**Background**

A toy importer supplies two large retail chains and renegotiates its prices with them every year. It needs a remote-control combat robot for children from six years up. The robot has legs, walks and turns across the floor, speaks, and fires soft foam discs. It also holds a lit hand weapon. The handset exists already and is sold in the same carton. The maker is a plastic toy moulder with hand assembly lines.

**Goals**

- Walk, glide and turn on hard, level indoor floors, at 0.2 m/s or more with fresh cells.
- Standing on the floor, throw one disc per command at least 1 m, and be ready again within 1 s.
- Hold at least eight discs, which a child loads without tools.
- Keep its arms wherever the child sets them, weapon included.
- Play at least two minutes of stored speech and music.
- Work from keys on its body as well as from the handset.

**Constraints**

- Volume: 100,000 a year.
- Price: 12 US dollars ex works, without cells.
- Height: 360 mm at most, for the carton.
- Mass: 1 kg at most with cells.
- Supply: four AA cells, 6 V in all.
- Discs: the refill pack's foam rings, 38 mm across, 5 mm thick, with a 13 mm hole and under 1 g each.
- Handset signal: 38 kHz infrared, received from the front.
- Safety: to EN 71-1 and EN 62115. The buyer limits a flying disc to 0.08 J. The cells may be reached only with a tool, whose fastener stays on the cover. A reversed cell must not be charged by the others.
- Handling: survive a child pressing down on the shoulders with 50 N, and being picked up by an arm or by the weapon.
- Tooling: no more than three moulds with side movements. Assembly uses screwdrivers, soldering irons, glue and hand presses.

# The design

### What the floor and the child ask

I take the full 1 kg, so the robot weighs 10 N. With a 50 N push on the shoulders that makes 60 N, and in mid-step one leg may carry all of it. Picking it up by a fist or the weapon puts 10 N there. If rolling drag is 5% of the weight, it takes 0.5 N to move.

A disc shot from 204 mm above the floor falls for 0.20 s, so 1 m of range needs about 4.9 m/s. The 0.08 J limit lets a 1 g disc fly at 12.6 m/s. The launcher has to land between the two.

### Walking without balancing

True walking means shifting the body over one foot. With the feet 78 mm apart, holding 1 kg over a lever of 39 mm takes 0.38 N m at a hip. A toy motor geared 61:1 stalls at 0.16 N m, and the price has no room for servos.

So the feet roll and the legs only follow. Each foot has a motor, two tyred wheels and two free wheels. One motor at a time gives a shuffle, both give a glide, and opposed they turn the robot. Leg and rear strut, both 80 mm between pivots and 22 mm apart, form a parallelogram that keeps the sole level. A rocker in the pelvis takes a horn from each leg, so one leg goes forward as the other goes back. The hips swing 12 degrees each way, which gives a 33 mm step.

### Foot drive

The motor is the common 130 size, about 10,000 rpm under load. Two gear stages of 4:1 would give 0.85 m/s and only about 0.7 N per foot. A third stage of 10:38 would make 60.8:1 and 0.22 m/s, but only 0.11 in the walk, where one foot rolls at a time and the body gains half its speed. So the third stage is 17:31, on a cluster gear of its own, and the three (10:40, 10:40, 17:31) give 29.2:1:

- Speed: 10,000 / 29.2 = 342 rpm on 26 mm tyres, or 0.47 m/s in the glide and 0.23 in the walk.
- Torque at 73% efficiency: 0.7 mN m x 29.2 x 0.73 = 14.9 mN m running, 77 mN m stalled.
- Push: 14.9 mN m / 13 mm = 1.1 N per foot, against 0.5 N needed.

The gears are acetal, module 0.5, and run in greased plain holes. If the drive wheels of one foot carry all 60 N, each tyre loads the 2 mm axle with 30 N, 2.9 mm outside the case: 110 MPa in steel.

### Hips, the hardest-worked joint

If the 60 N comes down on the heel wheels, 46 mm behind the ankle, the strut takes 60 x 46.2 / 22 = 126 N. On the drive wheels, 15 mm ahead of the ankle, it loads the leg with 60 x 37 / 22 = 101 N. The strut's case is the worse one. Its spindle is gripped in the hip frame on two short lands, and the strut's middle lies 19.9 mm beyond the outer one: 2,500 N mm. A 4 mm spindle would see 400 MPa and bend. The 5 mm one sees about 200 MPa, and 250 MPa where it steps down to 4.4 mm. The hip pins share the same shank, so one set of lands serves all four places.

### Throwing a disc, but not too hard

Two driven rollers would push the disc out at rim speed. A 26 mm roller at the motor's free 12,500 rpm runs at 17 m/s, and a 1 g disc would carry 0.14 J, over the limit. They would also need another motor or gear train. I drive one ribbed roller straight on a motor's shaft and put a free 14 mm idler opposite. The disc then leaves at an estimated 2 to 8.5 m/s, half the rim's speed at most, or 0.036 J.

The gap is 35 mm for a 38 mm disc. A free idler brings a risk: a disc that only touches the roller just spins. So the pusher carries the disc's middle 0.6 to 0.8 mm past the line between roller and idler, depending on the play in its crank.

The pusher is a yoke on a 10 mm crank, geared 96:1 from a third 130 motor. One turn takes 0.58 s. The crank gives 49 mN m running, so at least 4.9 N at the pusher. A cam makes a lever switch 115 degrees before home, and the motor coasts the rest.

### Where the discs live

A hopper on top of the torso would add 40 mm for eight discs and use up the whole carton height. The stack stands inside the torso instead, in a tube whose mouth is 55.5 mm above the deck, which makes room for eleven. The head is its lid: it hinges back 105 degrees, past its balance, and stays open while the child loads. The outlet is 6.3 mm high, so one disc passes and the next is held.

### Arms that stay up

The arms have no motors. Each hollow hub turns in the torso's wall, and a spring of about 9 N presses four ridges into a grooved cap, with a click every 15 degrees. Ridge flanks of 46 degrees at 10.2 mm radius hold 9.2 N x 10.2 mm x 1.04 = 98 mN m before friction. The right arm, about 60 g with its centre some 80 mm out, asks for 47.

### Shells, moulds and shared pieces

At 100,000 a year nearly everything is injection moulded. Shells are ABS, 1.6 to 1.8 mm thick, split along one plane with about 1 degree of draft, so plain two-plate moulds make them. Hose ends, shoulder bearings and lead holes lie in the seams wherever they can. Only the rear torso and the head base need side pins, for the head's hinge and screws. Gears, wheels and sliding pieces are acetal, and the visor and muzzle clear red polystyrene. Most pins and axles are headed from steel wire; the ankle pins and gear shafts are standard dowels.

The price decides much of this: one motor type four times, one pinion in three places, one cluster gear in four, one free wheel in five, and no ball bearings.

### Cells, boards and leads

Four AA cells lie in the back. The door's M2.5 screw has a 1.8 mm neck in a 2.1 mm hole, so it hangs on the door when loosened. At each plus end two ribs stand 0.5 mm proud of the plate. A cell's pip passes between them, but a reversed cell's flat end stops short.

The supply carries 1.3 A with all motors running and 3 A with all stalled. A 1.5 A resettable fuse guards it, and each motor has its own. A voice chip stores 170 s.

Leads to the feet run down inside the legs, those to the weapon through the right shoulder's hub, and those to the head beside its hinge. At the main board they end in keyed plugs.

### Building and opening it

The rear torso is the base. It takes contacts, switch and main board, then the finished arms and launcher, then head, fins and legs. The chest closes it with four screws from the back. The launcher is built upright in its own case and can be fired before it goes in.

### Check against the brief

- Speed 0.2 m/s: met in the glide, 0.47 by calculation; to be tested in the walk. There it is 0.23 with the motor at speed, but a 33 mm step then lasts only 0.14 s, and its motor starts from rest. If it is too slow, the 17:31 stage must be geared faster. Turning, with 1.1 N of push per foot, and the idle foot's hold while the other rolls are also to be tested, once the tyres' scrub in a turn is worked out.
- Range 1 m: to be tested; the estimated speeds straddle the 4.9 m/s needed. For more grip the 35 mm gap must narrow.
- Ready within 1 s: to be tested; a turn takes 0.58 s at full speed, but the crank coasts its last third. If it stops short, the cam must make the switch later.
- Eight discs, loaded without tools: met, eleven fit.
- Arms hold: met at each 15-degree step, 98 mN m against 47. Set between two, an arm may sink to the next; the buyer is still to be asked about that.
- Speech: met, 170 s against 120.
- Keys and infrared: six chest keys, met. The 38 kHz receiver isn't in the model yet; it has to be placed on the bare eye board and tested through the visor.
- Price: not costed; parts and labour must be added up against the 12 dollars before release. Shared motors and gears, passive limbs and plain bearings serve it.
- Height: met, 320 mm against 360.
- Mass: estimated at 810 g against 1 kg, to be weighed.
- Four AA cells, refill discs: met.
- Disc energy 0.08 J: to be tested, at most 0.036 J estimated.
- Tool-only door, captive screw, reversed cell: met.
- 50 N push: to be tested. The strut spindles and their seats in the hip frame are the weak spot. The outer land presses on its ABS seat with 380 N, or 27 MPa; the hub round it must be worked out first, and thickened if it yields.
- Picked up by arm or weapon: to be tested.
- Side-movement moulds: met, two of the three allowed.
- Assembly with hand tools: met, all is screwed, soldered, glued or pressed.
- EN 71-1 and EN 62115 as a whole: to be tested.

One more point stays open. The head has no catch and lies shut by its weight, so a fall, or lifting by an arm, can spill discs. It needs a catch, unless the buyer agrees to do without. One trade-off remains: the gearbox clears the floor by only 1.2 mm, which rules out carpet.

design.py (build123d, millimetres) builds the pieces and their assembly, and ends with product, the parts list, where each made piece names the folder of its shop programs. Its other words: bodies: what moves as one, the first standing still; joins: how the copies of a body hold; joints: a tree, each at 0 in the pose drawn; stops: copies that meet at the end of a range; loops: pins that close a linkage; couples: gears, screws, belts and cables; followers: pushed along until they touch; rolls: how it runs on the floor; springs: their two ends; cables: drawn only; order: each copy with the way it comes from, and how far; show: about six seconds of the product at work; along: threaded on before the wire is fixed; yearly: how many are made in a year; spec: the ratings, loads, sizes and flows of such a product; drives: what moves each axis; tools: tool points with their payload. Part 1 of 4:

FILE: design.py
"""Remote-control toy robot that walks on wheeled feet and fires foam discs from its chest. Its handset is left out.

The robot faces -X and its left is -Y. Every moulded piece is drawn with its mould's pull along its own Z:
torso, pelvis and head shells in the FRONT or REAR frame (X across, Y up, Z away from the seam), limbs in the
SIDE frame (X backward, Y up, Z toward the robot's left), the launcher upright.
"""

from functools import cache
from math import acos, atan2, cos, degrees, hypot, pi, radians, sin, sqrt, tan

from build123d import *


# ---- Moulding and fastening
WALL = 1.6
BODY_WALL = 1.8
DRAFT = 1.0
PIN_DRAFT = 0.6  # bosses, ribs and bores
PLAY = 0.2  # between moulded pieces that move
GAP = 0.1  # between moulded pieces that are trapped or glued
SMALL = dict(d=2.2, length=6.5, pilot=1.7, clear=2.5, boss=4.4, well=4.8)  # tapping screw 2.2 x 6.5
LARGE = dict(d=2.6, length=8, pilot=2.0, clear=2.9, boss=5.2, well=5.6)  # tapping screw 2.6 x 8
LONG_SCREW, SMALL_WASHER = 9.5, 0.5
LEAD_IN = 0.3  # chamfer at the mouth of a bore
SPIGOT = 1.0  # a screw boss enters its mate by this much, and so locates the halves
SEAT = SPIGOT + WALL  # screw head above the seam
FRONT = Plane((0, 0, 0), x_dir=(0, -1, 0), z_dir=(-1, 0, 0)).location
REAR = Plane.YZ.location
SIDE = Plane.XZ.location
CUT = Mode.SUBTRACT


# ---- Drafted features
def polar(r, angle, centre=(0, 0)):
    return centre[0] + r * cos(radians(angle)), centre[1] + r * sin(radians(angle))


def turned(point, angle, centre=(0, 0)):
    return polar(hypot(*point[:2]), degrees(atan2(point[1], point[0])) + angle, centre)


def both(points):
    """The points and their mirror images across X = 0."""
    return [*points, *((-p[0], *p[1:]) for p in reversed(points) if p[0])]


def rect(x0, x1, y0, y1, r=0):
    return [(x0, y0, r), (x1, y0, r), (x1, y1, r), (x0, y1, r)]


def strip(a, b, width, r=0):
    nx, ny = polar(width / 2, degrees(atan2(b[1] - a[1], b[0] - a[0])) + 90)
    return [(a[0] - nx, a[1] - ny, r), (b[0] - nx, b[1] - ny, r), (b[0] + nx, b[1] + ny, r), (a[0] + nx, a[1] + ny, r)]


def outline(corners, z=0, inset=0):
    """The edges of a closed line through corners (x, y) or (x, y, radius), moved inward by inset."""
    points = [Vector(p[0], p[1], z) for p in corners]
    ring = list(zip(points[-1:] + points[:-1], points, points[1:] + points[:1]))
    way = 1 if sum(p.X * q.Y - q.X * p.Y for _, p, q in ring) > 0 else -1
    runs = []
    for (before, here, after), corner in zip(ring, corners):
        u, v = (here - before).normalized(), (after - here).normalized()
        bend = way * atan2(u.cross(v).Z, u.dot(v))
        inward = Vector(-u.Y - v.Y, u.X + v.X).normalized() * way
        tip = here + inward * (inset / cos(bend / 2))
        if len(corner) > 2 and corner[2]:
            r = corner[2] - (inset if bend > 0 else -inset)
            r = max(r, 0.15)
            leg, rise = r * tan(abs(bend) / 2), r * (1 / cos(bend / 2) - 1)
            runs.append([tip - u * leg, tip + inward * (rise if bend > 0 else -rise), tip + v * leg])
        else:
            runs.append([tip])
    edges = []
    for run, following in zip(runs, runs[1:] + runs[:1]):
        edges += [Edge.make_three_point_arc(*run)] if len(run) > 1 else []
        edges.append(Edge.make_line(run[-1], following[0]))
    return edges


def profile(corners):
    return Face(Wire(outline(corners)))


def lofted(*levels):
    """A solid ruled from outline to outline, with true planes and cones where it has them."""
    faces = [Face(Wire(levels[0])), Face(Wire(levels[-1]))]
    for low, high in zip(levels, levels[1:]):
        for a, b in zip(low, high):
            p, q, r, s = a @ 0, a @ 1, b @ 1, b @ 0
            if a.geom_type == GeomType.LINE and abs((q - p).cross(s - p).normalized().dot(r - p)) < 1e-8:
                faces.append(Face(Wire.make_polygon([p, q, r, s])))
            else:
                faces += Shell.make_loft([Wire([a]), Wire([b])], ruled=True).faces()
    return Solid(Shell(faces))


def slab(corners, z0, z1, draft=DRAFT, inset=0, bevel=0):
    """The outline at z0, drawn to z1 with draft; bevel chamfers the far end."""
    edge = z1 - bevel * (1 if z1 > z0 else -1)
    lean = inset + abs(edge - z0) * tan(radians(draft))
    levels = [(z0, inset), (edge, lean)] + [(z1, lean + bevel)] * bool(bevel)
    return lofted(*(outline(corners, *level) for level in levels))


def cushion(corners, z0, z1, r, inset=0):
    """A slab whose far edge is rounded."""
    block = slab(corners, z0, z1, inset=inset)
    return block.fillet(r, block.faces().sort_by(Axis.Z)[-1].edges())


def taper(foot, top, z0, z1, inset=0, draft=0):
    """From one outline at z0 to another with as many corners at z1."""
    return lofted(outline(foot, z0, inset), outline(top, z1, inset + abs(z1 - z0) * tan(radians(draft))))


def across(corners, x0, x1):
    """The profile of corners (z, y), drawn straight from x0 to x1."""
    return Solid.extrude(Plane((x0, 0, 0), x_dir=(0, 0, 1), z_dir=(-1, 0, 0)) * profile(corners), (x1 - x0, 0, 0))


def rib(a, b, z0, z1, width=1.1):
    """A rib from a to b, that wide at its free edge z0 and thicker toward its root z1."""
    return slab(strip(a, b, width), z0, z1, -PIN_DRAFT)


def post(at, d, z0, z1, draft=PIN_DRAFT):
    """A round boss or core pin, d across at z0; it narrows toward z1, or widens if draft is negative."""
    plane = Plane((at[0], at[1], z0), x_dir=(1, 0, 0), z_dir=(0, 0, 1 if z1 > z0 else -1))
    high = abs(z1 - z0)
    return Solid.make_cone(d / 2, d / 2 - high * tan(radians(draft)), high, plane) if draft else Solid.make_cylinder(d / 2, high, plane)


def lathe(corners, at=(0, 0), angle=360, start=0):
    """The profile of corners (r, z) or (r, z, radius), revolved about Z."""
    face = Plane.XZ * profile(corners)
    return Solid.revolve(face, angle, Axis.Z).moved(Location((at[0], at[1], 0), start))


def lying(corners, start, angle):
    """A turned shape whose axis lies in the seam, from start in that direction."""
    return lathe(corners).moved(Location((start[0], start[1], 0), angle) * Rot(0, 90, 0))


def ball(centre, r):
    return Solid.make_sphere(r, Plane(centre, x_dir=(0, -1, 0), z_dir=(1, 0, 0)))


def box(x0, x1, y0, y1, z0, z1):
    return Solid.make_box(abs(x1 - x0), abs(y1 - y0), abs(z1 - z0), Plane((min(x0, x1), min(y0, y1), min(z0, z1))))


def oval(at, a, b, z0, z1, draft=DRAFT):
    lean = abs(z1 - z0) * tan(radians(draft))
    return Solid.make_loft([Wire([Edge.make_ellipse(a - t, b - t, Plane((at[0], at[1], z)))]) for z, t in ((z0, 0), (z1, lean))], ruled=True)


def trimmed(solid, *planes, inset=0):
    """What lies behind each plane (point, outward normal), all moved inward by inset."""
    for point, normal in planes:
        solid = solid.split(Plane(Vector(point) - Vector(normal).normalized() * inset, z_dir=normal), Keep.BOTTOM)
    return solid


def hull(rows, inset=0, ruled=False, open_ends=(False, False)):
    """Half of a flowing body, standing on its seam z = 0. A row (x0, y0, x1, y1, height, fullness) is an arch between two points of the seam:
    fullness 0 is half an ellipse, 1 nearly square. With inset it is the room inside, which runs out through open ends."""
    rims = [(Vector(r[0], r[1]), Vector(r[2], r[3])) for r in rows]
    arches, last = [], len(rows) - 1
    for k, (row, (p, q)) in enumerate(zip(rows, rims)):
        (p0, q0), (p1, q1) = rims[max(k - 1, 0)], rims[min(k + 1, last)]
        across, step = (q - p).normalized(), (p1 + q1 - p0 - q0) / 2
        along = (step - across * step.dot(across)).normalized()
        steep = [min(1 / max(run.normalized().dot(along), 0.01), 2.5) for run in (p1 - p0, q1 - q0)]
        climb = min(hypot(1, (rows[min(k + 1, last)][4] - rows[max(k - 1, 0)][4]) / step.dot(along)), 2.5)
        end = {0: 1, last: -1}.get(k, 0)
        shift = along * end * (-1 if inset > 0 and open_ends[k > 0] else inset)
        p, q = p + across * inset * steep[0] + shift, q - across * inset * steep[1] + shift
        high, full, half = row[4] - inset * climb, row[5], (q - p).length / 2
        low = high * (0.62 + 0.38 * full)
        top, wide = (32 * high - 10 * low) / 20, 0.62 + 0.38 * full
        lean = low * tan(radians(1.5 * DRAFT))
        poles = [(-half, 0), (lean - half, low), (-wide * (half - lean), top), (wide * (half - lean), top), (half - lean, low), (half, 0)]
        up = Vector(0, 0, 1) + along * end * tan(radians(1.5 * DRAFT))
        arches.append(Edge.make_bezier(*((p + q) / 2 + across * s + up * h for s, h in poles)))
    skin = Shell.make_loft([Wire([arch]) for arch in arches], ruled).faces()
    chords = [Edge.make_line(arch @ 0, arch @ 1) for arch in (arches[0], arches[-1])]
    ends = [Face(Wire([arch, chord])) for arch, chord in zip((arches[0], arches[-1]), chords)]
    seam = [edge for face in skin for edge in face.edges() if abs((edge @ 0.5).Z) < 1e-5]
    return Solid(Shell([*skin, *ends, Face(Wire(seam + chords))]))


def height(form, at):
    """How far the form stands from the seam at that point."""
    return max(p.Z for p, _ in form.find_intersection_points(Axis((at[0], at[1], -1), (0, 0, 1))))


def pilot_bosses(points, screw=SMALL, z=0):
    return [post(p, screw["boss"], z - SPIGOT, 70, -PIN_DRAFT) for p in points]


def well_bosses(points, screw=SMALL):
    return [post(p, screw["well"] + 2.4, -SPIGOT, 70, -PIN_DRAFT) for p in points]


def tie(at, way, width, z0, z1=70):
    """Joins a boss to the wall that lies in that direction, so that no slit is left between them."""
    return slab(strip(at, polar(9, way, at), width), z0, z1, -PIN_DRAFT)


def bore(at, d, z0, z1):
    """A running hole, d across at z0 and widening toward z1."""
    return post(at, d, z0, z1, -0.55)


def pilot_holes(points, z, way=1, screw=SMALL, deep=None):
    return [post(p, screw["pilot"] + 0.06, z, z + way * (deep or screw["length"]), 0.55) for p in points]


def add_pilots(points, screw=SMALL, deep=None):
    """The spigot on each pilot boss, and its hole."""
    add([post(p, screw["boss"], -SPIGOT, 0.5, 0) for p in points])
    add(pilot_holes(points, -SPIGOT, 1, screw, deep), mode=CUT)


def add_wells(points, screw=SMALL, z=0, reach=70):
    """Socket for the spigot, clearance hole and well for each screw's head."""
    socket, clear, well = screw["boss"] / 2 + GAP, screw["clear"] / 2, screw["well"] / 2
    flare = well + reach * tan(radians(PIN_DRAFT))
    section = [(0, -1), (socket, -1), (socket, SPIGOT), (clear, SPIGOT), (clear, SEAT), (well, SEAT), (flare, reach), (0, reach)]
    add([lathe([(r, z + h) for r, h in section], p) for p in points], mode=CUT)


def lead_in(at, d, z, way=1):
    """The chamfer at the mouth z of a bore that runs on toward way x Z."""
    return post(at, d + 2 * LEAD_IN + 0.2, z - way * 0.1, z + way * (LEAD_IN + 0.15), 45)


def pointed(d, length, *steps):
    """Section of a wire pin with a lead-in at each end, about its middle; steps (r, z) lie between the ends."""
    low, high = ([(r, way * (length / 2 - back)) for r, back in ((0, 0), (d / 2 - 0.25, 0), (d / 2, 0.4))] for way in (-1, 1))
    return [*low, *steps, *high[::-1]]


def wire_pin(section):
    with BuildPart() as pin:
        add(lathe(section))
    return pin.part


def mirrored(piece):
    with BuildPart() as twin:
        add(piece)
        mirror(about=Plane.XY, mode=Mode.REPLACE)
    return twin.part


# ---- Skeleton
SHOULDER_Z = 204
TORSO_HALF = 59
HEAD_X, HEAD_Z = 4, 257  # the helmet's seam and the head's underside
HINGE = (44, 263.5)  # head hinge, x and z
HEAD_OPEN = 105
HIP_X = -6.5
LINK = 80  # hip to ankle, and the strut between its eyes
STRUT_BACK = 22
ANKLE_Z = 44.8
STRIDE, SWING = 5, 12
HIP_Z = ANKLE_Z + LINK * cos(radians(STRIDE))
LEG_Y, FOOT_Y = 36, 39
ARM_Y, FOREARM_Y = 61, 75.5  # seams of the arm and of the forearm
CLICK = 15  # step of the shoulder detent
ARM_SWING = 75  # each way from the middle of the shoulder's travel
ARM_POSE = {"left": -2 * CLICK, "right": -4 * CLICK}
PIN, PIN_RUN, PIN_PRESS = 3, 3.25, 2.96  # leg pins and their holes; pressed pins are knurled
SHAFT, SHAFT_RUN, SHAFT_PRESS, SHAFT_GRIP = 2, 2.2, 1.92, 1.97  # shafts and their holes: running, pressed in acetal, pressed in ABS
CRUSH_FLATS = 1.88  # across a six-sided bore: a plain motor shaft crushes its flats, and hardly stretches the hub


# ---- Gears and wheels, shared by the feet and the launcher
MODULE = 0.5
PINION_TEETH, WHEEL_TEETH, CRANK_TEETH = 10, 40, 60
AXLE_PINION, AXLE_TEETH = 17, 31  # the feet's last stage
SHIFT, BACKLASH = 0.3, 0.12  # pinions are shifted out and wheels in
FACE, PINION_FACE = 2.6, 3.8
LEVELS = (9.0, 8.0, 4.8, 1.5)  # far faces of the motor's pinion, the two cluster gears and the last gear, from the motor's front
WHEEL_D, HUB_D, WHEEL_W, FLANGE = 26, 22, 4, 0.9
FREE_WHEEL_D, TYRE_STRETCH = 14, 0.025
AXLE_HUB, GEAR_SEAT = 3.5, 2.4  # the axle gear's hub; its seat is thicker than the axle's knurled ends, which its bore passes
COLLAR_D, COLLAR_T, SHOULDER_D = 3.6, 1, 3  # the axle gear stops on a collar, a free wheel on a shoulder


def driver(teeth):
    """The teeth of the pinion that drives a wheel with so many."""
    return AXLE_PINION if teeth == AXLE_TEETH else PINION_TEETH


def centres(teeth):
    return MODULE * (driver(teeth) + teeth) / 2


def between(a, ra, b, rb):
    """The point ra from a and rb from b, to the left of the line a to b."""
    d = hypot(b[0] - a[0], b[1] - a[1])
    return polar(ra, degrees(atan2(b[1] - a[1], b[0] - a[0]) + acos((ra * ra + d * d - rb * rb) / (2 * ra * d))), a)


def teeth_sketch(teeth):
    """Involute teeth of 20 degrees; one points along +X."""
    shift, pitch = SHIFT if teeth in (PINION_TEETH, AXLE_PINION) else -SHIFT, MODULE * teeth / 2
    base, root, tip = pitch * cos(radians(20)), pitch + MODULE * (shift - 1.25), pitch + MODULE * (shift + 0.95)
    involute = lambda r: tan(acos(min(base / r, 1))) - acos(min(base / r, 1))
    half = lambda r: degrees((pi / 2 + 2 * shift * tan(radians(20)) - BACKLASH / MODULE / 2) / teeth + involute(pitch) - involute(r))
    radii = root, (max(base, root) + tip) / 2, tip
    edges = []
    for k in range(teeth):
        rising, falling = ([polar(r, 360 * k / teeth + way * half(r)) for r in radii] for way in (-1, 1))
        following = polar(root, 360 * (k + 1) / teeth - half(root))
        edges += [Edge.make_three_point_arc(*rising), Edge.make_line(rising[2], falling[2]), Edge.make_three_point_arc(*falling[::-1]), Edge.make_line(falling[0], following)]
    return Face(Wire(edges))


def meshed(train):
    """The angle of each gear of a train [(centre, teeth of its wheel)], listed from the output to the motor, so that the teeth mesh."""
    angles = [0]
    for (a, teeth), (b, _) in zip(train, train[1:]):
        line = degrees(atan2(b[1] - a[1], b[0] - a[0]))
        angles.append(line + 180 + (180 + (line - angles[-1]) * teeth) / driver(teeth))
    return angles


def crush_bore(z0, z1):
    """From its chamfered mouth z0 up to z1."""
    return slab([polar(CRUSH_FLATS / sqrt(3), a) for a in range(0, 360, 60)], z0 - 1, z1, 0).fuse(lead_in((0, 0), SHAFT + 0.1, z0))


@cache
def make_pinion():
    with BuildPart() as pinion:  # a flat ram presses it flush with the shaft's end
        extrude(teeth_sketch(PINION_TEETH), -PINION_FACE, dir=(0, 0, 1))
        add(crush_bore(-PINION_FACE, 1), mode=CUT)
    return pinion.part


def cluster_gear(pinion):
    with BuildPart() as gear:
        extrude(teeth_sketch(WHEEL_TEETH), -FACE, dir=(0, 0, 1))
        extrude(teeth_sketch(pinion), -FACE - PINION_FACE, dir=(0, 0, 1))
        Hole(SHAFT_RUN / 2)
    return gear.part


@cache
def make_cluster_gear():
    return cluster_gear(PINION_TEETH)


@cache
def make_foot_cluster_gear():
    """Drives the axle gear."""
    return cluster_gear(AXLE_PINION)


@cache
def make_axle_gear():
    with BuildPart() as gear:
        extrude(teeth_sketch(AXLE_TEETH), -FACE, dir=(0, 0, 1))
        add(post((0, 0), 6, -1, -FACE - AXLE_HUB))
        Hole((GEAR_SEAT - SHAFT + SHAFT_PRESS) / 2)
        add(lead_in((0, 0), GEAR_SEAT - 0.1, -FACE - AXLE_HUB), mode=CUT)
    return gear.part


@cache
def make_wheel():
    rim, w = HUB_D / 2, WHEEL_W
    with BuildPart() as wheel:
        add(lathe([(0, 0), (rim + FLANGE, 0), (rim + FLANGE, FLANGE), (rim, FLANGE), (rim, w), (rim - 1.5, w), (rim - 1.6, 1.6), (2.9, 1.6), (2.8, w + 1), (0, w + 1)]))
        add(crush_bore(0, w), mode=CUT)  # its floor stops on the axle's end
    return wheel.part


@cache
def make_tyre():
    seat, w = HUB_D / 2 * (1 - TYRE_STRETCH), WHEEL_W
    with BuildPart() as tyre:  # stretched over the wheel, up to its flange
        add(lathe([(seat, FLANGE), (WHEEL_D / 2, FLANGE, 0.6), (WHEEL_D / 2, w, 0.6), (seat, w)]))
    return tyre.part


@cache
def make_free_wheel():
    rim, w = FREE_WHEEL_D / 2, WHEEL_W
    with BuildPart() as wheel:
        add(lathe([(0, 0), (rim - 0.05, 0), (rim, w), (rim - 1.5, w), (rim - 1.6, 1.6), (2.6, 1.6), (2.5, w), (0, w)]))
        Hole(SHAFT_PRESS / 2)
        add(lead_in((0, 0), SHAFT_PRESS, 0), mode=CUT)
    return wheel.part


# ---- Foot gearbox, in the foot's frame: origin on the floor under the ankle
AXLE = (-15, WHEEL_D / 2)
FOOT_MOTOR = (17, 11.7)
FOOT_GEAR_2 = polar(centres(AXLE_TEETH), 37, AXLE)
FOOT_GEAR_1 = between(FOOT_GEAR_2, centres(WHEEL_TEETH), FOOT_MOTOR, centres(WHEEL_TEETH))
FOOT_TRAIN = [(AXLE, AXLE_TEETH), (FOOT_GEAR_2, WHEEL_TEETH), (FOOT_GEAR_1, WHEEL_TEETH), (FOOT_MOTOR, PINION_TEETH)]
FOOT_RATIO = AXLE_TEETH / AXLE_PINION * WHEEL_TEETH**2 / PINION_TEETH**2
CASE_HALF, CASE_WALL, CASE_SEAM = 12.7, 1.2, 7.5
MOTOR_FRONT = 2.0
CASE_OUTLINE = [(-26.9, 1.2, 11), (28.9, 1.2, 3), (28.9, 32.4, 6), (-10.6, 32.4, 12), (-26.9, 18.2, 10.5)]
CASE_SCREWS = [(-1, 5.2), (23.5, 26.8)]
CASE_TIE = rect(-2.9, 0.9, 2, 4.6)
CASE_PEGS = [(12, 27), (1.6, 12)]
WHEEL_Z = CASE_HALF + 0.4
AXLE_LENGTH = 2 * (WHEEL_Z + WHEEL_W)
GEAR_SHAFT_LENGTH = 18
FREE_AXLE, FREE_WHEEL_Z, FREE_AXLE_LENGTH = (46.2, FREE_WHEEL_D / 2), 8.5, 32
GEAR_FACE = MOTOR_FRONT + LEVELS[3]  # the axle gear's flat face, and the end of its hub
GEAR_HUB = GEAR_FACE - FACE - AXLE_HUB
AXLE_COLLAR = [(SHAFT / 2, GEAR_HUB - COLLAR_T), (COLLAR_D / 2, GEAR_HUB - COLLAR_T, 0.2), (COLLAR_D / 2, GEAR_HUB, 0.2), (GEAR_SEAT / 2, GEAR_HUB)]
DRIVE_AXLE_SECTION = pointed(SHAFT, AXLE_LENGTH, *AXLE_COLLAR, (GEAR_SEAT / 2, GEAR_FACE), (SHAFT / 2, GEAR_FACE + 0.5))
FREE_AXLE_SECTION = pointed(SHAFT, FREE_AXLE_LENGTH, *[(d / 2, way * FREE_WHEEL_Z) for way in (-1, 1) for d in (SHAFT, SHOULDER_D)[::-way]])
MOTOR_D, MOTOR_FLATS, MOTOR_BODY, MOTOR_BOSS, MOTOR_REAR = 20.1, 15.1, 25, 6.1, 26.5  # 130-size can motor


def motor_pocket(at, z0, z1, wall=0):
    """The motor's section with its clearance and that wall, widening from z0 to z1."""
    round_part = post(at, MOTOR_D + 0.2 + 2 * wall, z0, z1, -PIN_DRAFT)
    half = MOTOR_FLATS / 2 + 0.1 + wall
    return round_part & slab(rect(at[0] - 15, at[0] + 15, at[1] - half, at[1] + half), z0, z1, -PIN_DRAFT)


def motor_sleeve(at, z0, z1, wall=CASE_WALL):
    """The outside of a motor pocket whose floor lies at z0."""
    way = 1 if z1 > z0 else -1
    return motor_pocket(at, z0 - way * 1.3, z1, wall)


@cache
def make_gearbox_case():
    floor = -CASE_HALF + CASE_WALL
    with BuildPart() as case:
        add(slab(CASE_OUTLINE, CASE_SEAM, -CASE_HALF, PIN_DRAFT))
        add(slab(CASE_OUTLINE, CASE_SEAM, floor, PIN_DRAFT, CASE_WALL), mode=CUT)
        add(motor_sleeve(FOOT_MOTOR, MOTOR_FRONT, floor - 0.5))
        add(slab([(9.5, 2), (28.1, 2, 2.2), (28.1, 18.5), (24, 18.5), (9.5, 6)], MOTOR_FRONT + 1, floor - 0.5, 0))  # ties the sleeve to the walls
        tops = {AXLE: LEVELS[3] - FACE - AXLE_HUB - COLLAR_T, FOOT_GEAR_2: LEVELS[2] - FACE - PINION_FACE, FOOT_GEAR_1: LEVELS[1] - FACE - PINION_FACE}
        add([post(p, 4.6, MOTOR_FRONT + top - PLAY, floor - 0.5, -PIN_DRAFT) for p, top in tops.items()])
        add([post(p, SMALL["boss"], CASE_SEAM + SPIGOT, floor - 0.5, -PIN_DRAFT) for p in CASE_SCREWS] + [slab(CASE_TIE, CASE_SEAM, floor - 0.5, -PIN_DRAFT)])
        add(motor_pocket(FOOT_MOTOR, MOTOR_FRONT, -CASE_HALF - 1), mode=CUT)
        add(post(FOOT_MOTOR, MOTOR_BOSS + 0.15, 0, CASE_SEAM, 0), mode=CUT)
        add([post(p, SHAFT_RUN - 0.05, CASE_HALF - 0.9 - GEAR_SHAFT_LENGTH - 0.3, CASE_SEAM, -0.5) for p in (FOOT_GEAR_1, FOOT_GEAR_2)], mode=CUT)
        add(post(AXLE, SHAFT_RUN, -CASE_HALF - 1, 0, 0), mode=CUT)
        add(pilot_holes(CASE_SCREWS, CASE_SEAM + SPIGOT, -1), mode=CUT)
        add([post(p, 3.1, -CASE_HALF - 1, floor + 0.5, 0) for p in CASE_PEGS], mode=CUT)
    return case.part


@cache
def make_gearbox_lid():
    roof = CASE_HALF - CASE_WALL
    with BuildPart() as lid:
        add(slab(CASE_OUTLINE, CASE_SEAM, CASE_HALF, PIN_DRAFT))
        add(slab(CASE_OUTLINE, CASE_SEAM, roof, PIN_DRAFT, CASE_WALL), mode=CUT)
        add([post(p, SMALL["well"] + 2.2, CASE_SEAM, roof + 0.5, -PIN_DRAFT) for p in CASE_SCREWS] + [slab(CASE_TIE, CASE_SEAM, roof + 0.5, -PIN_DRAFT)])
        tops = {FOOT_GEAR_1: (4.6, LEVELS[1]), FOOT_GEAR_2: (4.1, LEVELS[2]), AXLE: (4.6, LEVELS[2] + 0.3)}
        add([post(p, d - 0.1, MOTOR_FRONT + top + PLAY, roof + 0.5, -PIN_DRAFT) for p, (d, top) in tops.items()])
        add([post(p, SHAFT_RUN - 0.1, CASE_HALF - 0.9, 0, 0) for p in (FOOT_GEAR_1, FOOT_GEAR_2)], mode=CUT)
        add(post(AXLE, SHAFT_RUN, 0, CASE_HALF + 1, 0), mode=CUT)
        add_wells(CASE_SCREWS, z=CASE_SEAM)
        add([post(p, 3.1, roof - 0.5, CASE_HALF + 1, 0) for p in CASE_PEGS], mode=CUT)
    return lid.part


@cache
def make_drive_axle():
    return wire_pin(DRIVE_AXLE_SECTION)


@cache
def make_free_axle():
    return wire_pin(FREE_AXLE_SECTION)


# ---- Feet: plans are (x, distance from the seam)
SOLE = 2
SOLE_PLANS = {
    "outer": [(-49, -6), (-48.4, 9, 6), (-42.5, 16.5, 5), (-38.5, 18.6, 3), (-30, 29, 12), (-6, 32, 80), (28, 29.2, 60), (50, 22, 30), (61.5, 14, 5), (62.3, -6)],
    "inner": [(-49, -6), (-48.3, 14, 12), (-42, 23.5, 14), (-28, 28.5, 40), (2, 31, 90), (29, 29.3, 30), (46, 21.5, 30), (61.4, 18, 5), (62.3, -6)],
}
TOE_PLAN = [(-48.3, -6), (-47.8, 8.5, 6), (-38, 14, 14), (-20, 15.5), (-19.5, -6)]
INSTEP_PLAN = [(-25.6, -6), (-25, 17.5, 5), (-2, 20, 90), (33, 18.5, 8), (34.2, -6)]
HEEL_PLAN = [(25, -6), (25.5, 16), (59.5, 12.5, 5), (60.5, -6)]
WHEEL_HOUSE = [(-29.5, 15), (-28.6, 27, 2.5), (-20, 29.6, 6), (27, 21.5, 1.5), (28, 15)]
TOE_TOP, INSTEP_TOP, HEEL_TOP = 29, 39, 27
EAR_BLOCK = [(-4.3, 33), (-4.3, 49.1, 4.3), (7, 49.1, 4), (12, 54, 6), (33.4, 54, 10.5), (33.4, 33)]
EAR_HALF = 11
ANKLE_EAR = {"outer": 6, "inner": EAR_HALF}  # where the ankle's bore ends: the outer half steps back under the shin for the leg's boss
ANKLE_STEP_D = 9.4
GUARD = [(-25, 36), (-22.6, 41.5), (-17.8, 48.5), (-15, 48.5), (-15, 36)]
GUARD_ROOM = [(-20.4, 33), (-15.5, 33), (-15.5, 45), (-17.4, 45), (-20.4, 40.6)]
FOOT_SCREWS = [(-40.4, 21.8), (-20, 32.5), (22, 36.9), (55, 14)]
TOE_PEG = -34
HOSE_START, HOSE_R, HOSE_CORE = (41, 38.6), 10, 4.2
HOSE_END = (HOSE_START[0] + HOSE_R, HOSE_START[1] - HOSE_R)


def tier(plan, low, top, bevel, inset):
    """One storey of the foot: the plan raised from low to top with a bevel, and drafted from the seam."""
    lean = tan(radians(PIN_DRAFT))
    raised = slab(plan, low - 1, top - 0.01 - inset * 0.4, 2.5, inset, bevel).moved(Plane((0, 0, 0), x_dir=(1, 0, 0), z_dir=(0, 1, 0)).location)
    return trimmed(trimmed(raised.mirror(Plane.XY), ((0, top - 0.6, 0), (0, 1, 1.6 * lean)), ((0, low, 0), (0, -1, lean)), inset=inset), ((0, 0, 0), (0, 0, -1)))


@cache
def foot_form(which, inset=0):
    with BuildPart() as form:
        add(tier(SOLE_PLANS[which], SOLE, 22.6 + inset * 0.2, 3.6, inset))
        add(tier(TOE_PLAN, 12, TOE_TOP + 0.6, 1.5, inset))
        add(tier(INSTEP_PLAN, 13, INSTEP_TOP + 0.6, 6.5, inset))
        add(tier(HEEL_PLAN, 14, HEEL_TOP + 0.6, 2.5, inset))
        add(slab(WHEEL_HOUSE, 0, 24 - inset, inset=inset, bevel=2.2 - inset / 2))
        add(slab(EAR_BLOCK, 0, EAR_HALF - inset, inset=inset, bevel=0.6))
        add(slab(GUARD_ROOM, 0, 8) if inset else slab(GUARD, 0, 10, 3, bevel=0.7))
        add(slab([(-14.9, 35.2), (-4.4, 35.2), (-4.4, 46), (-14.9, 46)], 0, 25, -DRAFT, -inset), mode=CUT)  # saddle for the leg's barrel
    return form.part


@cache
def foot_half(which):
    skin, base = foot_form(which), tier(SOLE_PLANS[which], SOLE, 22.6, 3.6, 0)
    ankle, eye = (0, ANKLE_Z), (STRUT_BACK, ANKLE_Z)
    inside = [post(ankle, 6.4, -1, 30, -PIN_DRAFT), post(eye, 6.4, 3.3, 30, -PIN_DRAFT), post(FREE_AXLE, 5, FREE_WHEEL_Z + WHEEL_W + 0.3, 40, -PIN_DRAFT)]
    inside += [post(p, 4.6, CASE_HALF + GAP, 40, -PIN_DRAFT) for p in CASE_PEGS] + [post(FOOT_MOTOR, 4, MOTOR_REAR - MOTOR_FRONT + GAP, 40, -PIN_DRAFT)]
    inside += [tie(FREE_AXLE, -90, 4.4, FREE_WHEEL_Z + WHEEL_W + 0.3)]
    inside += pilot_bosses(FOOT_SCREWS) + [post(ankle, ANKLE_STEP_D + 2 * WALL, ANKLE_EAR[which] - WALL, 30, -PIN_DRAFT)] if which == "outer" else well_bosses(FOOT_SCREWS)
    with BuildPart() as half:
        add(skin)
        if which == "outer":  # three raised lines and their button
            lines = [[(x - 0.5 + 0.62 * (4.2 - y), 4.2), (x + 0.7 + 0.62 * (4.2 - y), 4.2), (x + 0.4, y - 0.5), (31, y - 0.5), (31, y + 0.5), (x - 0.4, y + 0.5)] for x, y in ((-23, 15.6), (-20.8, 11.4), (-18, 7.2))]
            add([slab(line, 20, 34, 0) & tier(SOLE_PLANS[which], SOLE, 22.6, 3.6, -0.6) for line in lines])
            add(ball((36.5, 12, height(base, (36.5, 12)) - 7), 8.9) & post((36.5, 12), 15, 22, 40, 0))
        collar = [(0, 0), (6.2, 0), (6, 2.4), (4.4, 2.6), (0, 2.7)]
        add([trimmed(lying(collar, start, way), ((0, 0, 0), (0, 0, -1))) for start, way in (((32.6, HOSE_START[1]), 0), ((HOSE_END[0], HEEL_TOP - 1), 90))])
        add(foot_form(which, WALL).cut(*inside), mode=CUT)
        add([post(p, 2.9, CASE_HALF - 1.1, CASE_HALF + 1, 0) for p in CASE_PEGS])
        windows = [(-24.5, 29.1, CASE_HALF + PLAY), (-25.4, -4.6, WHEEL_Z + WHEEL_W + 0.7), (FREE_AXLE[0] - 6.9, FREE_AXLE[0] + 6.9, FREE_WHEEL_Z + WHEEL_W + 0.3)]
        add([slab(rect(x0, x1, 0, 4.6), 0, z) for x0, x1, z in windows], mode=CUT)
        add(slab(rect(STRUT_BACK - 5.5, STRUT_BACK + 5.5, 49, 56), 0, 3.3), mode=CUT)  # the strut's slot
        add([bore(p, PIN_RUN - 0.1, -1, 12) for p in (ankle, eye)], mode=CUT)
        if which == "outer":
            add(post(ankle, ANKLE_STEP_D, ANKLE_EAR[which], EAR_HALF + 1, -DRAFT), mode=CUT)
        add(bore(FREE_AXLE, SHAFT_RUN - 0.05, FREE_AXLE_LENGTH / 2 + 0.3, 10), mode=CUT)
        ports = [((30, HOSE_START[1]), 0, HOSE_CORE + PLAY), ((HOSE_END[0], 23), 90, HOSE_CORE + PLAY), ((TOE_PEG, 25), 90, 4.2), ((6.3, 45), 90, 3.6)]  # hose ends, toe peg, leads
        add([lying(rect(0, d / 2, 0, 7), start, way) for start, way, d in ports], mode=CUT)
        add_pilots(FOOT_SCREWS) if which == "outer" else add_wells(FOOT_SCREWS)
    return half.part


def make_left_foot_outer():
    return foot_half("outer")


def make_left_foot_inner():
    return mirrored(foot_half("inner"))


def make_right_foot_outer():
    return mirrored(foot_half("outer"))


def make_right_foot_inner():
    return foot_half("inner")


@cache
def make_toe_insert():
    """Upright, on the foot's toe."""
    def ridge(inset):
        block = slab([(-47.4, -2, 2), (-28, -11.3, 2), (-25.7, -10.3), (-25.7, 10.3), (-28, 11.3, 2), (-47.4, 2, 2)], 0, 13, inset=inset)
        roof = [((-47.4, 0, 1), (-0.46, 0, 1))] + [((-28, y * 11.3, 0.7), (-0.45, y, 1)) for y in (-1, 1)]
        return trimmed(block, *roof, inset=inset)

    with BuildPart() as toe:
        add(ridge(0))
        add(ridge(1.4), mode=CUT)
        add(trimmed(post((TOE_PEG, 0), 4, -3, 9, -PIN_DRAFT), ((-47.4, 0, 0.2), (-0.46, 0, 1))))
    return toe.part


@cache
def make_heel_hose():
    centre = (HOSE_START[0], HOSE_END[1])
    bead = [(0, -1.05), (1.9, -1), (3.8, -0.65, 0.5), (3.8, 0.65, 0.5), (1.9, 1), (0, 1.05)]
    path = Wire([Edge.make_line((29.8, HOSE_START[1]), HOSE_START), Edge.make_three_point_arc(HOSE_START, polar(HOSE_R, 45, centre), HOSE_END), Edge.make_line(HOSE_END, (HOSE_END[0], 23.3))])
    with BuildPart() as hose:
        add(Solid.sweep(Face(Wire.make_circle(HOSE_CORE / 2, Plane(path @ 0, z_dir=(1, 0, 0)))), path))
        add([lying(bead, polar(HOSE_R, a, centre), a - 90) for a in (8, 26, 44, 62, 80)])
        add([lying(bead, (x, HOSE_START[1]), 0) for x in (36.9, 39.7)])
        add([lying([(0, -1), (3.2, -0.9), (3.2, 0.9), (0, 1)], start, way) for start, way in (((30.6, HOSE_START[1]), 0), ((HOSE_END[0], 24.1), 90))])  # trapped inside the foot
    return hose.part


# ---- Legs: origin on the hip axis, in the leg's seam
THIGH = [(-12, 4.2, 6), (0, 6.2, 14), (11.8, 4.4, 2), (11.8, -42), (-18.6, -42), (-19.6, -27, 30), (-17.5, -5, 14)]
THIGH_TOP = [(-9, 3.4, 5), (0, 5.2, 13), (10.4, 3.4, 1.5), (10.4, -41), (-14.6, -41), (-15.4, -27, 28), (-13.5, -5, 12)]
THIGH_SHOULDER = [((0, 6, 6), (0, 0.45, 1)), ((0, -12, 12), (0, 0.1, 1))]  # the outer face falls in toward the hip
THIGH_BAND = [(-13, 4.6, 6), (-6, 4.4), (-6, -40), (-20.4, -40), (-20.4, -31), (-22, -28.5, 2), (-21.6, -22), (-20.4, -20), (-19.6, -4.5, 14)]
SHIN_PLATES = [  # outline at the seam, how far the front edge falls back, and how far it lies under the top plate
    ([(-21.3, -39.3), (12.4, -35.4), (12.4, -44.3), (0, -52.5, 40), (-17.4, -57.7), (-20.5, -50, 30)], 3.8, 0),
    ([(-19, -48), (12.1, -40), (12.1, -53.7), (0, -60.3, 40), (-13.2, -64.6), (-16.4, -57.5, 30)], 2.8, 0.6),
    ([(-15.5, -56), (11.8, -48), (11.8, -74), (3, -84.6, 4), (-9.5, -84), (-10.2, -70, 16)], 1.2, 1.2),
]
LEG_DEPTH = {"outer": (14, 18), "inner": (13.6, 16.2)}  # thigh and shin
BARREL, BARREL_D = (-9.7, -82.9), 8.6
ANKLE_BOSS = (15, -67.3)
LEG_SCREWS = [(-9, -13), (-6, -46), BARREL]  # from the inner side
HORN, HORN_D, HORN_HALF = 22, 6, 3  # the horn that works the rocker: its ball above the hip, and half its thickness
HORN_SIDE = both([(5, 4.3), (5, 5), (4, 11), (2.1, HORN - 2.4), (2.1, HORN - 1)])
LEG_LEADS = 7.7  # the hole for the motor's leads, behind the horn
HIP_BOSS = 13.8  # the leg's hub toward the hip frame, from the seam
HIP_PIN, HIP_PIN_HEAD, HIP_PIN_SEAT, HIP_PIN_LENGTH = 5, 7.4, 5, 34
HIP_PIN_TIP, HIP_PIN_STEP = 4.4, 23.4  # the frame grips the pin on two lands, at its tip and above its step
HIP_PIN_SHANK = [(0, -HIP_PIN_LENGTH), (HIP_PIN_TIP / 2 - 0.3, -HIP_PIN_LENGTH), (HIP_PIN_TIP / 2, 0.5 - HIP_PIN_LENGTH), (HIP_PIN_TIP / 2, -HIP_PIN_STEP - 0.3), (HIP_PIN / 2, -HIP_PIN_STEP)]
HIP_PIN_SECTION = HIP_PIN_SHANK + [(HIP_PIN / 2, 0, 0.2), (HIP_PIN_HEAD / 2, 0, 0.2), (HIP_PIN_HEAD / 2, 1.4, 0.25), (0, 1.4)]
HIP_PIN_Y = LEG_Y + HIP_PIN_SEAT + PLAY  # the underside of its head
ANKLE_PIN_LENGTH, STRUT_PIN_LENGTH = 28, 18


@cache
def leg_form(which, inset=0):
    thigh, shin = LEG_DEPTH[which]
    with BuildPart() as form:
        upper = taper(*[[(p[0], p[1] - 2 * inset * (p[1] < -40), *p[2:]) for p in ring] for ring in (THIGH, THIGH_TOP)], 0, thigh - inset, inset)
        add(trimmed(upper, *THIGH_SHOULDER, inset=inset) if which == "outer" else upper)
        if which == "inner":  # the swell above the knee
            add(taper([(-9, -43, 1), (10.6, -43, 1), (10.6, -17, 5), (-3, -17, 6)], [(-6, -42, 1), (10, -42, 1), (10, -24, 4), (-1, -24, 5)], 9, shin - 0.4 - inset, inset))
        for corners, back, under in SHIN_PLATES:
            top = [(p[0] + back, p[1] + 0.4 * back * (k > 0), *p[2:]) if p[0] < -9 else p for k, p in enumerate(corners)]
            if inset:  # the room runs on from plate to plate
                corners, top = ([(p[0], p[1] + 4 * (k < 2) * (under > 0), *p[2:]) for k, p in enumerate(ring)] for ring in (corners, top))
            add(taper(corners, top, 0, shin - under - inset, inset, DRAFT))
    return form.part


@cache
def leg_half(which):
    thigh, shin = LEG_DEPTH[which]
    plate, ankle = shin - SHIN_PLATES[2][2], (0, -LINK)
    ear = ANKLE_EAR[which] + PLAY + (FOOT_Y - LEG_Y) * (1 if which == "outer" else -1)  # where the foot's ankle block ends
    horn = trimmed(slab(HORN_SIDE, 0, HORN_HALF), ((0, HORN - 7, HORN_HALF), (0, 0.2, 1)))
    inside = [post((0, 0), HIP_PIN + 3.6, -1, 30, -PIN_DRAFT), tie((0, 0), 90, HIP_PIN + 3.2, -1), post(BARREL, BARREL_D - 1.6, -1, 30, -PIN_DRAFT)]
    seat = [post((0, 0), HIP_PIN_HEAD + 3.6, HIP_PIN_SEAT - WALL, 30, -PIN_DRAFT), tie((0, 0), 90, HIP_PIN_HEAD + 3, HIP_PIN_SEAT - WALL + 0.2)]  # round the hip pin's head
    inside += pilot_bosses(LEG_SCREWS[:2]) + seat if which == "outer" else well_bosses(LEG_SCREWS[:2])
    with BuildPart() as half:
        add(leg_form(which))
        add(slab(THIGH_BAND, 0, 3.8, bevel=0.5))
        add([taper(rect(x0, x1, y - 0.9, y + 0.9), rect(x0 + 4, x1, y - 0.9, y + 0.9), 0, z, draft=DRAFT) for x0, x1, y, z in ((-19.6, 9.5, -13.5, 13 if which == "outer" else 14.3), (-20.4, -8, -30.8, thigh + 0.7))])
        add([slab(strip((max(-8.5, 9.5 + (y + 14) * 1.15), y), (9.8, y), 1.2), thigh - 3.5, thigh + 0.6 - (which == "outer") * max(0.1 * (y + 32), 0), 3) for y in (-18, -20.6, -23.2, -25.8, -28.4, -31, -33.6)])
        for (corners, back, under), z in zip(SHIN_PLATES[:2], (shin, shin - SHIN_PLATES[1][2])):  # a bead along each plate's edge
            edge = [(corners[2][0] - 1.1, corners[2][1]), (0, corners[3][1] + 0.7, 40), (corners[4][0] + back + 1.2, corners[4][1] + 0.4 * back + 1)]
            add(slab(edge + [(p[0], p[1] + 1.2, *p[2:]) for p in edge[::-1]], z - 0.2, z + 0.4, 15))
        add(lathe([(0, 0), (BARREL_D / 2, 0), (BARREL_D / 2 - 0.25, plate + 3.4 - 2.6 * (which == "inner"), 1), (0, plate + 3.4 - 2.6 * (which == "inner"))], BARREL))
        if which == "outer":
            add(trimmed(lathe([(10.2, 9), (11.4, 9), (11.2, 14), (10.4, 14)], angle=115, start=205), *THIGH_SHOULDER, inset=-0.5))  # arc round the hip
            add(lathe([(0, plate - WALL), (8.6, plate - WALL), (7.3, 25, 0.6), (0, 25)], ANKLE_BOSS))
        else:
            add(post((0, 0), HIP_PIN + 3.4, thigh - 1, HIP_BOSS + 0.3, 0))
        mouth = slab([(-4.8, -62), (8, -58), (20, -58), (20, -90), (-6.8, -90), (-4.8, -78)], 0, plate - WALL)  # open behind and below for the foot
        add(leg_form(which, WALL).fuse(mouth).cut(*inside), mode=CUT)
        add([horn, lathe([(0, 0), (HORN_D / 2, 0), (HORN_D / 2 - 0.05, HORN_HALF - 0.8, 1.9), (0, HORN_HALF - 0.8)], (0, HORN))])
        add(post(ankle, 6.4, ear, plate - 1, -PIN_DRAFT))
        add([bore(ankle, PIN_RUN - 0.15, ANKLE_PIN_LENGTH / 2 + 0.4 + (1 if which == "outer" else -1), 7), lead_in(ankle, PIN_RUN, ear)], mode=CUT)
        add(bore((0, 0), HIP_PIN + PLAY, -1, 20), mode=CUT)
        add(lying(rect(0, 1.6, 0, 8), (LEG_LEADS, 0), 90), mode=CUT)
        if which == "outer":
            add(post(ANKLE_BOSS, 13, plate - WALL - 0.1, 25 - WALL, 6), mode=CUT)
            add(post((0, 0), HIP_PIN_HEAD + 0.6, HIP_PIN_SEAT, 20, -DRAFT), mode=CUT)
            add_pilots(LEG_SCREWS[:2])
            add_pilots([BARREL], deep=18)
        else:
            add_wells(LEG_SCREWS)
    return half.part


def make_left_leg_outer():
    return leg_half("outer")


def make_left_leg_inner():
    return mirrored(leg_half("inner"))


def make_right_leg_outer():
    return mirrored(leg_half("outer"))


def make_right_leg_inner():
    return leg_half("inner")


@cache
def make_hip_pin():
    with BuildPart() as pin:  # knurled where it is pressed in the hip frame
        add(lathe(HIP_PIN_SECTION))
    return pin.part


@cache
def make_strut_pin():
    return wire_pin(pointed(PIN, STRUT_PIN_LENGTH))


# ---- Struts: origin on the upper pivot, in the foot's seam
STRUT_EYE, STRUT_SEAT = 8, 5
M_SCREW, M_DRILL, M_PITCH, STRUT_SCREW_LENGTH = 2.5, 2.05, 0.45, 6  # M2.5, in the spindles and the battery door's nut
SPINDLE_END = FOOT_Y + STRUT_SEAT + PLAY - HIP_PIN_Y  # a strut's spindle has the hip pin's shank, and a tapped end in place of its head
SPINDLE_SECTION = HIP_PIN_SHANK + [(HIP_PIN / 2, SPINDLE_END - LEAD_IN), (HIP_PIN / 2 - LEAD_IN, SPINDLE_END), (0, SPINDLE_END)]
SPINDLE_THREAD, SPINDLE_HOLE = 6.5, 8


@cache
def make_strut_spindle():
    with BuildPart() as spindle:
        add(lathe(SPINDLE_SECTION))
        add([post((0, 0), d, SPINDLE_END + 1, SPINDLE_END - deep, 0) for d, deep in ((M_SCREW, SPINDLE_THREAD), (M_DRILL, SPINDLE_HOLE))], mode=CUT)
    return spindle.part


@cache
def make_left_strut():
    shank = [(0, 4), (3.7, 4.2), (3.7, 31)]
    for y in (33, 35.6, 38.2, 40.8):
        shank += [(3.7 if y == 33 else 4, y - 1.1), (4.8, y - 0.4), (4.8, y + 0.4), (4, y + 1.1)]
    shank += [(4.3, 43), (4.3, 52), (3.9, 52.4), (3.9, 60), (0, 60.2)]
    block = [(-7.6, -58.5, 1), (8.6, -58.5, 2), (10, -72.4), (5, -69.2, 9), (-7.6, -68.3)]
    with BuildPart() as strut:
        add(lathe([(0, -STRUT_EYE), (6.05, -STRUT_EYE), (6.25, 0), (6.05, STRUT_EYE, 1), (0, STRUT_EYE)]))
        add(lying(shank[:2] + shank[3:], (0, 0), -90))
        add([slab(block, 0, z, bevel=0.8) for z in (-9, 9)])
        add([slab([(0, -5), (-4, -4), (-8.6, -9), (-8.2, -56), (-7, -59.5), (0, -59.5)], 0, z, 0) for z in (-1, 1)])  # web toward the leg
        add([slab(strip((x, -59.6), (x, -67.3), 1.1), 8, 9.7, 8) for x in (-5.6, -3, -0.4, 2.2, 4.8, 7.4)])
        add([lying([(0, 0), (1.9, 0.4, 1.2), (1.9, 6), (1.3, 7), (1.3, length), (0, length + 0.1)], start, -90) for start, length in (((7.2, -39.5), 20), ((-5.9, -52), 8))])
        add([slab(rect(3, 6.6, -44.9, -43.3), 0, z, 0) for z in (-0.6, 0.6)])  # steadies the long rod
        add([slab([(-2.6, -66), (2.6, -66), (2.6, -LINK), (-2.6, -LINK)], 0, z, 0) for z in (-2.4, 2.4)])
        add([post((0, -LINK), 7.2, 0, z, DRAFT) for z in (-3.1, 3.1)])
        add([slab(rect(-1.7, 1.7, -56, -8, 1.2), -6, 1.7), slab(rect(-5.8, 6.9, -66.5, -60.3, 1), -10, 7.2)], mode=CUT)  # cored from the inner side
        add([post((0, 0), HIP_PIN + 0.25, STRUT_SEAT, -STRUT_EYE - 1, -PIN_DRAFT), post((0, 0), 7.4, STRUT_SEAT, STRUT_EYE + 1, -DRAFT)], mode=CUT)
        add([post((0, -LINK), PIN_PRESS, -4, 4, 0), lead_in((0, -LINK), PIN_PRESS, 3.1, -1)], mode=CUT)
    return strut.part


def make_right_strut():
    return mirrored(make_left_strut())


# ---- Hip frame and rocker: origin on the hip axis, in the middle
FRAME_OUTLINE, FRAME_HALF = rect(-12, 28.6, -9, 15, 2), 12
ROCKER_T, ROCKER_HALF, ROCKER_POST, FRAME_HUB = 4.4, 7.3, 6, HIP_PIN + 5
ROCKER_Z = HORN - ROCKER_T / 2

@cache
def make_hip_frame():
    hub, shoulder = LEG_Y - HIP_BOSS - 0.3 - PLAY, FOOT_Y - STRUT_EYE - PLAY
    rear = (STRUT_BACK, 0)
    with BuildPart() as frame:
        add(slab(FRAME_OUTLINE, 0, FRAME_HALF))
        add(slab(FRAME_OUTLINE, 0.9, FRAME_HALF + 1, -DRAFT, 2), mode=CUT)
        add([post(p, FRAME_HUB, hub, 0, -DRAFT) for p in ((0, 0), rear)] + [post(rear, FRAME_HUB - 1, shoulder, hub - 1, -DRAFT)])
        add([rib((x, -8), (x, 14), FRAME_HALF - 1, 0) for x in (0, STRUT_BACK)] + [rib((-11, 0), (27, 0), FRAME_HALF - 1.5, 0)])
        tip, step = (HIP_PIN_Y - length for length in (HIP_PIN_LENGTH, HIP_PIN_STEP))
        deep, mouth = HIP_PIN_TIP / 2, HIP_PIN / 2
        seat = [(deep - 0.2, 0), (deep - 0.04, tip + 0.6), (deep - 0.01, tip + 3.4), (deep + 0.1, tip + 3.6), (deep + 0.2, step - 0.3), (mouth - 0.04, step - 0.1), (mouth - 0.01, step + 2.7)]
        add(lathe([(0, 0), *seat, (mouth + 0.5, hub), (0, hub)]), mode=CUT)
        add(lathe([(0, 0), *seat, (mouth + 0.1, step + 3), (mouth + 0.2, shoulder - LEAD_IN), (mouth + 0.2 + LEAD_IN, shoulder), (0, shoulder)], rear), mode=CUT)
        mirror(about=Plane.XY)
        r, top = ROCKER_POST / 2, ROCKER_Z + ROCKER_T
        add([slab(both([(8, 13.5), (5.4, ROCKER_Z - GAP)]), 0, z) for z in (-1.7, 1.7)])  # the rocker's shoulder
        add(lying([(0, 14), (r, 14.1), (r, top + 0.2), (r - 0.4, top + 0.6), (0, top + 0.7)], (0, 0), 90))
    return frame.part


@cache
def make_rocker():
    """Upright; a fork at each end takes the horn of a leg."""
    tip, fork = LEG_Y + 3, HORN_D / 2 + 0.3
    with BuildPart() as rocker:
        add(slab(rect(-ROCKER_HALF, ROCKER_HALF, -tip, tip, 2), 0, ROCKER_T))
        add([slab(rect(-fork, fork, y * (LEG_Y - 3.5), y * (tip + 3), 1), 0, ROCKER_T + 1, -DRAFT) for y in (-1, 1)], mode=CUT)
        add(bore((0, 0), ROCKER_POST + 0.25, -1, 5), mode=CUT)
    return rocker.part


# ---- Pelvis covers
BELT, BELT_LOW, BELT_TOP = 43, 132, 167
PELVIS_DEPTH = {"front": (27, 38.5, 42), "rear": (24, 27, 35)}  # belt, codpiece, screw bosses
CODPIECE = both([(9, 110), (17.6, 118), (17.6, 139)])
HORN_STOP = 12.7  # the end of the belt's slot stops each leg's backward swing
PELVIS_SCREWS = both([(21.5, 139)])
POST_HOLE, SLEEVE = {"front": 5.9, "rear": 8.7}, 7  # each cover hangs on the posts by two sleeves that long, bored to that size at their inner end
BELT_LIP, BELT_FLARE = 136.4, [(42, 140), (43, 140), (44.2, 146, 20), (46.6, 152), (42, 149.8)]
CODPIECE_TAB, LABEL_RECESS = both([(8, 106), (8.8, 116.5)]), rect(-12.2, 12.2, 118.4, 131.4, 0.6)
PELVIS_POSTS = both([(32, 158.5)])  # the torso's lower screw posts pass through both covers


@cache
def pelvis_form(which, inset=0):
    belt, front, _ = PELVIS_DEPTH[which]
    with BuildPart() as form:
        add(slab(rect(-BELT, BELT, BELT_LOW, BELT_TOP + 2 * inset, 1.5), 0, belt - inset, inset=inset, bevel=1.5 - inset / 2))
        chin = [((0, 110, front - 9), (0, -1, 0.9))] + [((x * 17.6, 120, front - 5), (x, 0, 0.9)) for x in (-1, 1)]
        add(trimmed(slab(CODPIECE, 0, front - inset, inset=inset), *chin, inset=inset))
        add(slab(CODPIECE_TAB, 0, front - 10 - inset, inset=inset))
        add(slab(both([(16, 132.3), (19, 144.6)]), 0, front + 1 - inset, 0.6, inset, 0.8))  # buckle
        wing = trimmed(slab(rect(-41, 41, 133.4, 141.5), 0, belt + 9, inset=inset), *[((x * 41, 0, belt + 0.5), (x * 0.42, 0, 1)) for x in (-1, 1)], ((0, 141.5, belt + 3), (0, 1.2, 1)), inset=inset)
        add(wing)
    return form.part


def pelvis_cover(which):
    way = -1 if which == "front" else 1  # from the robot's x to this cover's z
    reach = way * (HIP_X + FRAME_OUTLINE[1 if way > 0 else 0][0]) + GAP
    top, floor = HIP_Z + FRAME_OUTLINE[2][1] + GAP, HIP_Z + FRAME_OUTLINE[0][1] - GAP
    inside = well_bosses(PELVIS_SCREWS, LARGE) if which == "front" else pilot_bosses(PELVIS_SCREWS, LARGE)
    inside += [tie(p, -90, 4.6 if which == "rear" else 6.4, 0.1) for p in PELVIS_SCREWS]
    if which == "rear":
        inside += [shape for p in PELVIS_SCREWS for shape in (post(p, 8.4, 21, 70, -PIN_DRAFT), tie(p, -90, 7.8, 21.2))]
    inside += [rib((x, 108), (x, 146), reach, 50) for x in (-7, 7)]  # seat of the hip frame
    inside += [slab(rect(x - 0.6, x + 0.6, y0, y1), 11, 50, -PIN_DRAFT) for x in (-7, 7) for y0, y1 in ((top + 0.2, top + 4), (108, floor - 0.2))]
    inside += [rib((x * (FRAME_HALF + 0.9), 112), (x * (FRAME_HALF + 0.9), 119), 6, 50) for x in (-1, 1)]
    belt = PELVIS_DEPTH[which][0]
    inside += [post(p, POST_HOLE[which] + 2 * WALL, belt - SLEEVE, 50, -PIN_DRAFT) for p in PELVIS_POSTS]
    if which == "front":
        inside.append(rib((-3, HIP_Z + ROCKER_Z + ROCKER_T + 1.2), (3, HIP_Z + ROCKER_Z + ROCKER_T + 1.2), 9.8, 50, 1.6))  # keeps the rocker down
    with BuildPart() as cover:
        add(pelvis_form(which))
        add([lathe([(0, 20), (4.7, 20), (4.4, PELVIS_DEPTH[which][2], 0.6), (0, PELVIS_DEPTH[which][2])], p) for p in PELVIS_SCREWS])
        add([slab([(x * p[0], *p[1:]) for p in BELT_FLARE], 0, belt - 2, PIN_DRAFT) for x in (-1, 1)])
        add(slab(rect(-BELT - 0.8, BELT + 0.8, BELT_LOW + 0.6, BELT_LIP), 0, belt - 0.4, PIN_DRAFT))
        add(pelvis_form(which, BODY_WALL).cut(*inside), mode=CUT)
        axle = -HIP_X if which == "front" else HIP_X + STRUT_BACK
        add(across([(-1, HIP_Z - 5.9), (axle + 5.6, HIP_Z - 5.6, 2), (axle + 5.6, HIP_Z + 5.6, 2), (-1, HIP_Z + 5.9)], -20, 20) - box(-14.5, 14.5, 100, 150, -2, 50), mode=CUT)
        add([slab(rect(x * (LEG_Y - HORN_HALF - 0.9), x * (LEG_Y + HORN_HALF + 0.9), BELT_LOW - 1, BELT_LOW + 3), 0, HORN_STOP if which == "front" else 5.5) for x in (-1, 1)], mode=CUT)  # horns and leads
        add([post(p, POST_HOLE[which], belt - SLEEVE - 0.1, 30, -PIN_DRAFT) for p in PELVIS_POSTS], mode=CUT)
        if which == "front":
            add(slab(LABEL_RECESS, PELVIS_DEPTH[which][1] - 0.3, PELVIS_DEPTH[which][1] + 0.5, -5), mode=CUT)
            add_wells(PELVIS_SCREWS, LARGE)
        else:
            add_pilots(PELVIS_SCREWS, LARGE, 20)
            add([bore(p, LARGE["well"], 23, 40) for p in PELVIS_SCREWS], mode=CUT)
    return cover.part


def make_pelvis_front():
    return pelvis_cover("front")


def make_pelvis_rear():
    return pelvis_cover("rear")


# ---- Arms: origin on the shoulder axis, in the arm's seam
RING_R, RING_H, DOME_R, DOME_H, DOME_CORNER = (41.4, 38.3), 7, 37.5, 19, 13
RING_LAND = 1.4  # an upright foot of the ring takes the gate
SEGMENTS, SEGMENT_START = 18, -40  # the dark segments of the ring stand in every other field
RING_FLIP = 2 * SEGMENT_START + 13 * 360 / SEGMENTS - 180  # the same ring, turned over, serves the right arm
UPPER_ARM = [(-9, 9, 17, 2, 14, 0.3), (-18.5, 0, 23, -10, 25, 0.5), (-22.8, -11.5, 23.7, -24.5, 29.8, 0.6), (-23.2, -21.5, 20, -36, 30.4, 0.55), (-23.4, -30, 15.2, -46.2, 30.1, 0.5), (-23.8, -38, 10.6, -56, 29.6, 0.45)]
ARM_RIBS = ((-22.8, -10), (23.7, -24), (-0.2, -2.4), (-0.95, -3))  # ends of the first rib, and their steps to the next
ELBOW, ELBOW_TILT = (-6.6, -47), -27.6  # middle of the upper arm's end
ARM_SCREWS = [(-21, 13), (21, 13), (-2, -30)]
ARM_BOSS_Z = 2.6  # the inner shell's wells reach this far into the dome
HUB_R, HUB_END, HUB_TOP = 9, ARM_Y - 47, 8.5
HUB_KEY, HUB_KEYS = rect(4.8, 8, -1.7, 1.7), (30, 150, 210, 330)
JOURNAL_R, JOURNAL_END = 10, 4.1  # the hub runs in the torso's wall, and steps down behind it for the spring's seat
LEAD_HOLE = (0, 5)
LEAD_WINDOW = rect(-2.4, 2.4, LEAD_HOLE[1] - 1.85, LEAD_HOLE[1] + 1.85, 0.4)  # passes a two-pole PicoBlade plug, 4.25 x 3.2
FOREARM = [(-23.9, -38.6, 10, -56.3, 14.8, 0.35), (-26.3, -43.2, 8, -61.2, 14.8, 0.35), (-30, -48.8, -2.5, -68.2, 14.4, 0.3), (-36, -53.6, -12.5, -74.6, 14.2, 0.3), (-43.4, -57.2, -19.4, -82.6, 14.6, 0.45)]
FIST = [(-38.5, -57.5, -19.5, -76, 11.4, 0.4), (-45, -58.3, -23, -83, 13.2, 0.5), (-51.6, -60.8, -26.8, -88, 14.8, 0.65), (-56.8, -64.6, -30.6, -92.6, 15.4, 0.8), (-61, -69, -34.4, -96, 14.2, 0.9)]
KNUCKLES = [(-57.2, -72.6, 14, 10.4), (-50.9, -79, 15.5, 10), (-43.7, -85, 15.3, 9.4), (-36.8, -90.2, 13.4, 8.4)]  # x, y, and how far knuckle and finger stand from the seam
FINGER_W, FINGER_LENGTH, FINGER_WAY = 10, 13.6, 226
HAND_PLATE = [(-38.2, -60.4), (-48.4, -66.6), (-49.2, -71.6), (-33.6, -85), (-26.4, -79), (-29, -66)]
HAND_PLATE_BEAD = [(-38, -61.4), (-47.6, -67.1), (-48.2, -71.2), (-33.4, -83.9), (-32.9, -83.2), (-47.3, -70.9), (-46.8, -67.6), (-37.6, -62.1)]
HAND_SCREWS = [(-44.8, -68.9), (-30.6, -80.6)]  # moulded heads with a cross
FOREARM_SCREWS = [(-14, -59), (-41, -76)]  # from the inner side
NECK = (9.5, 8.5)  # the forearm's neck in the upper arm: half its width, and its depth each side
BLASTER_AT, BLASTER_TILT = (-54.8, -61.8), 47  # where the blaster's grip enters the right fist, and its barrel below level


def at_elbow(x, y):
    return turned((x, y), ELBOW_TILT, ELBOW)


def elbow_slab(half, y0, y1, z0, z1, draft=DRAFT):
    return slab([at_elbow(*p[:2]) for p in rect(-half, half, y0, y1)], z0, z1, draft)
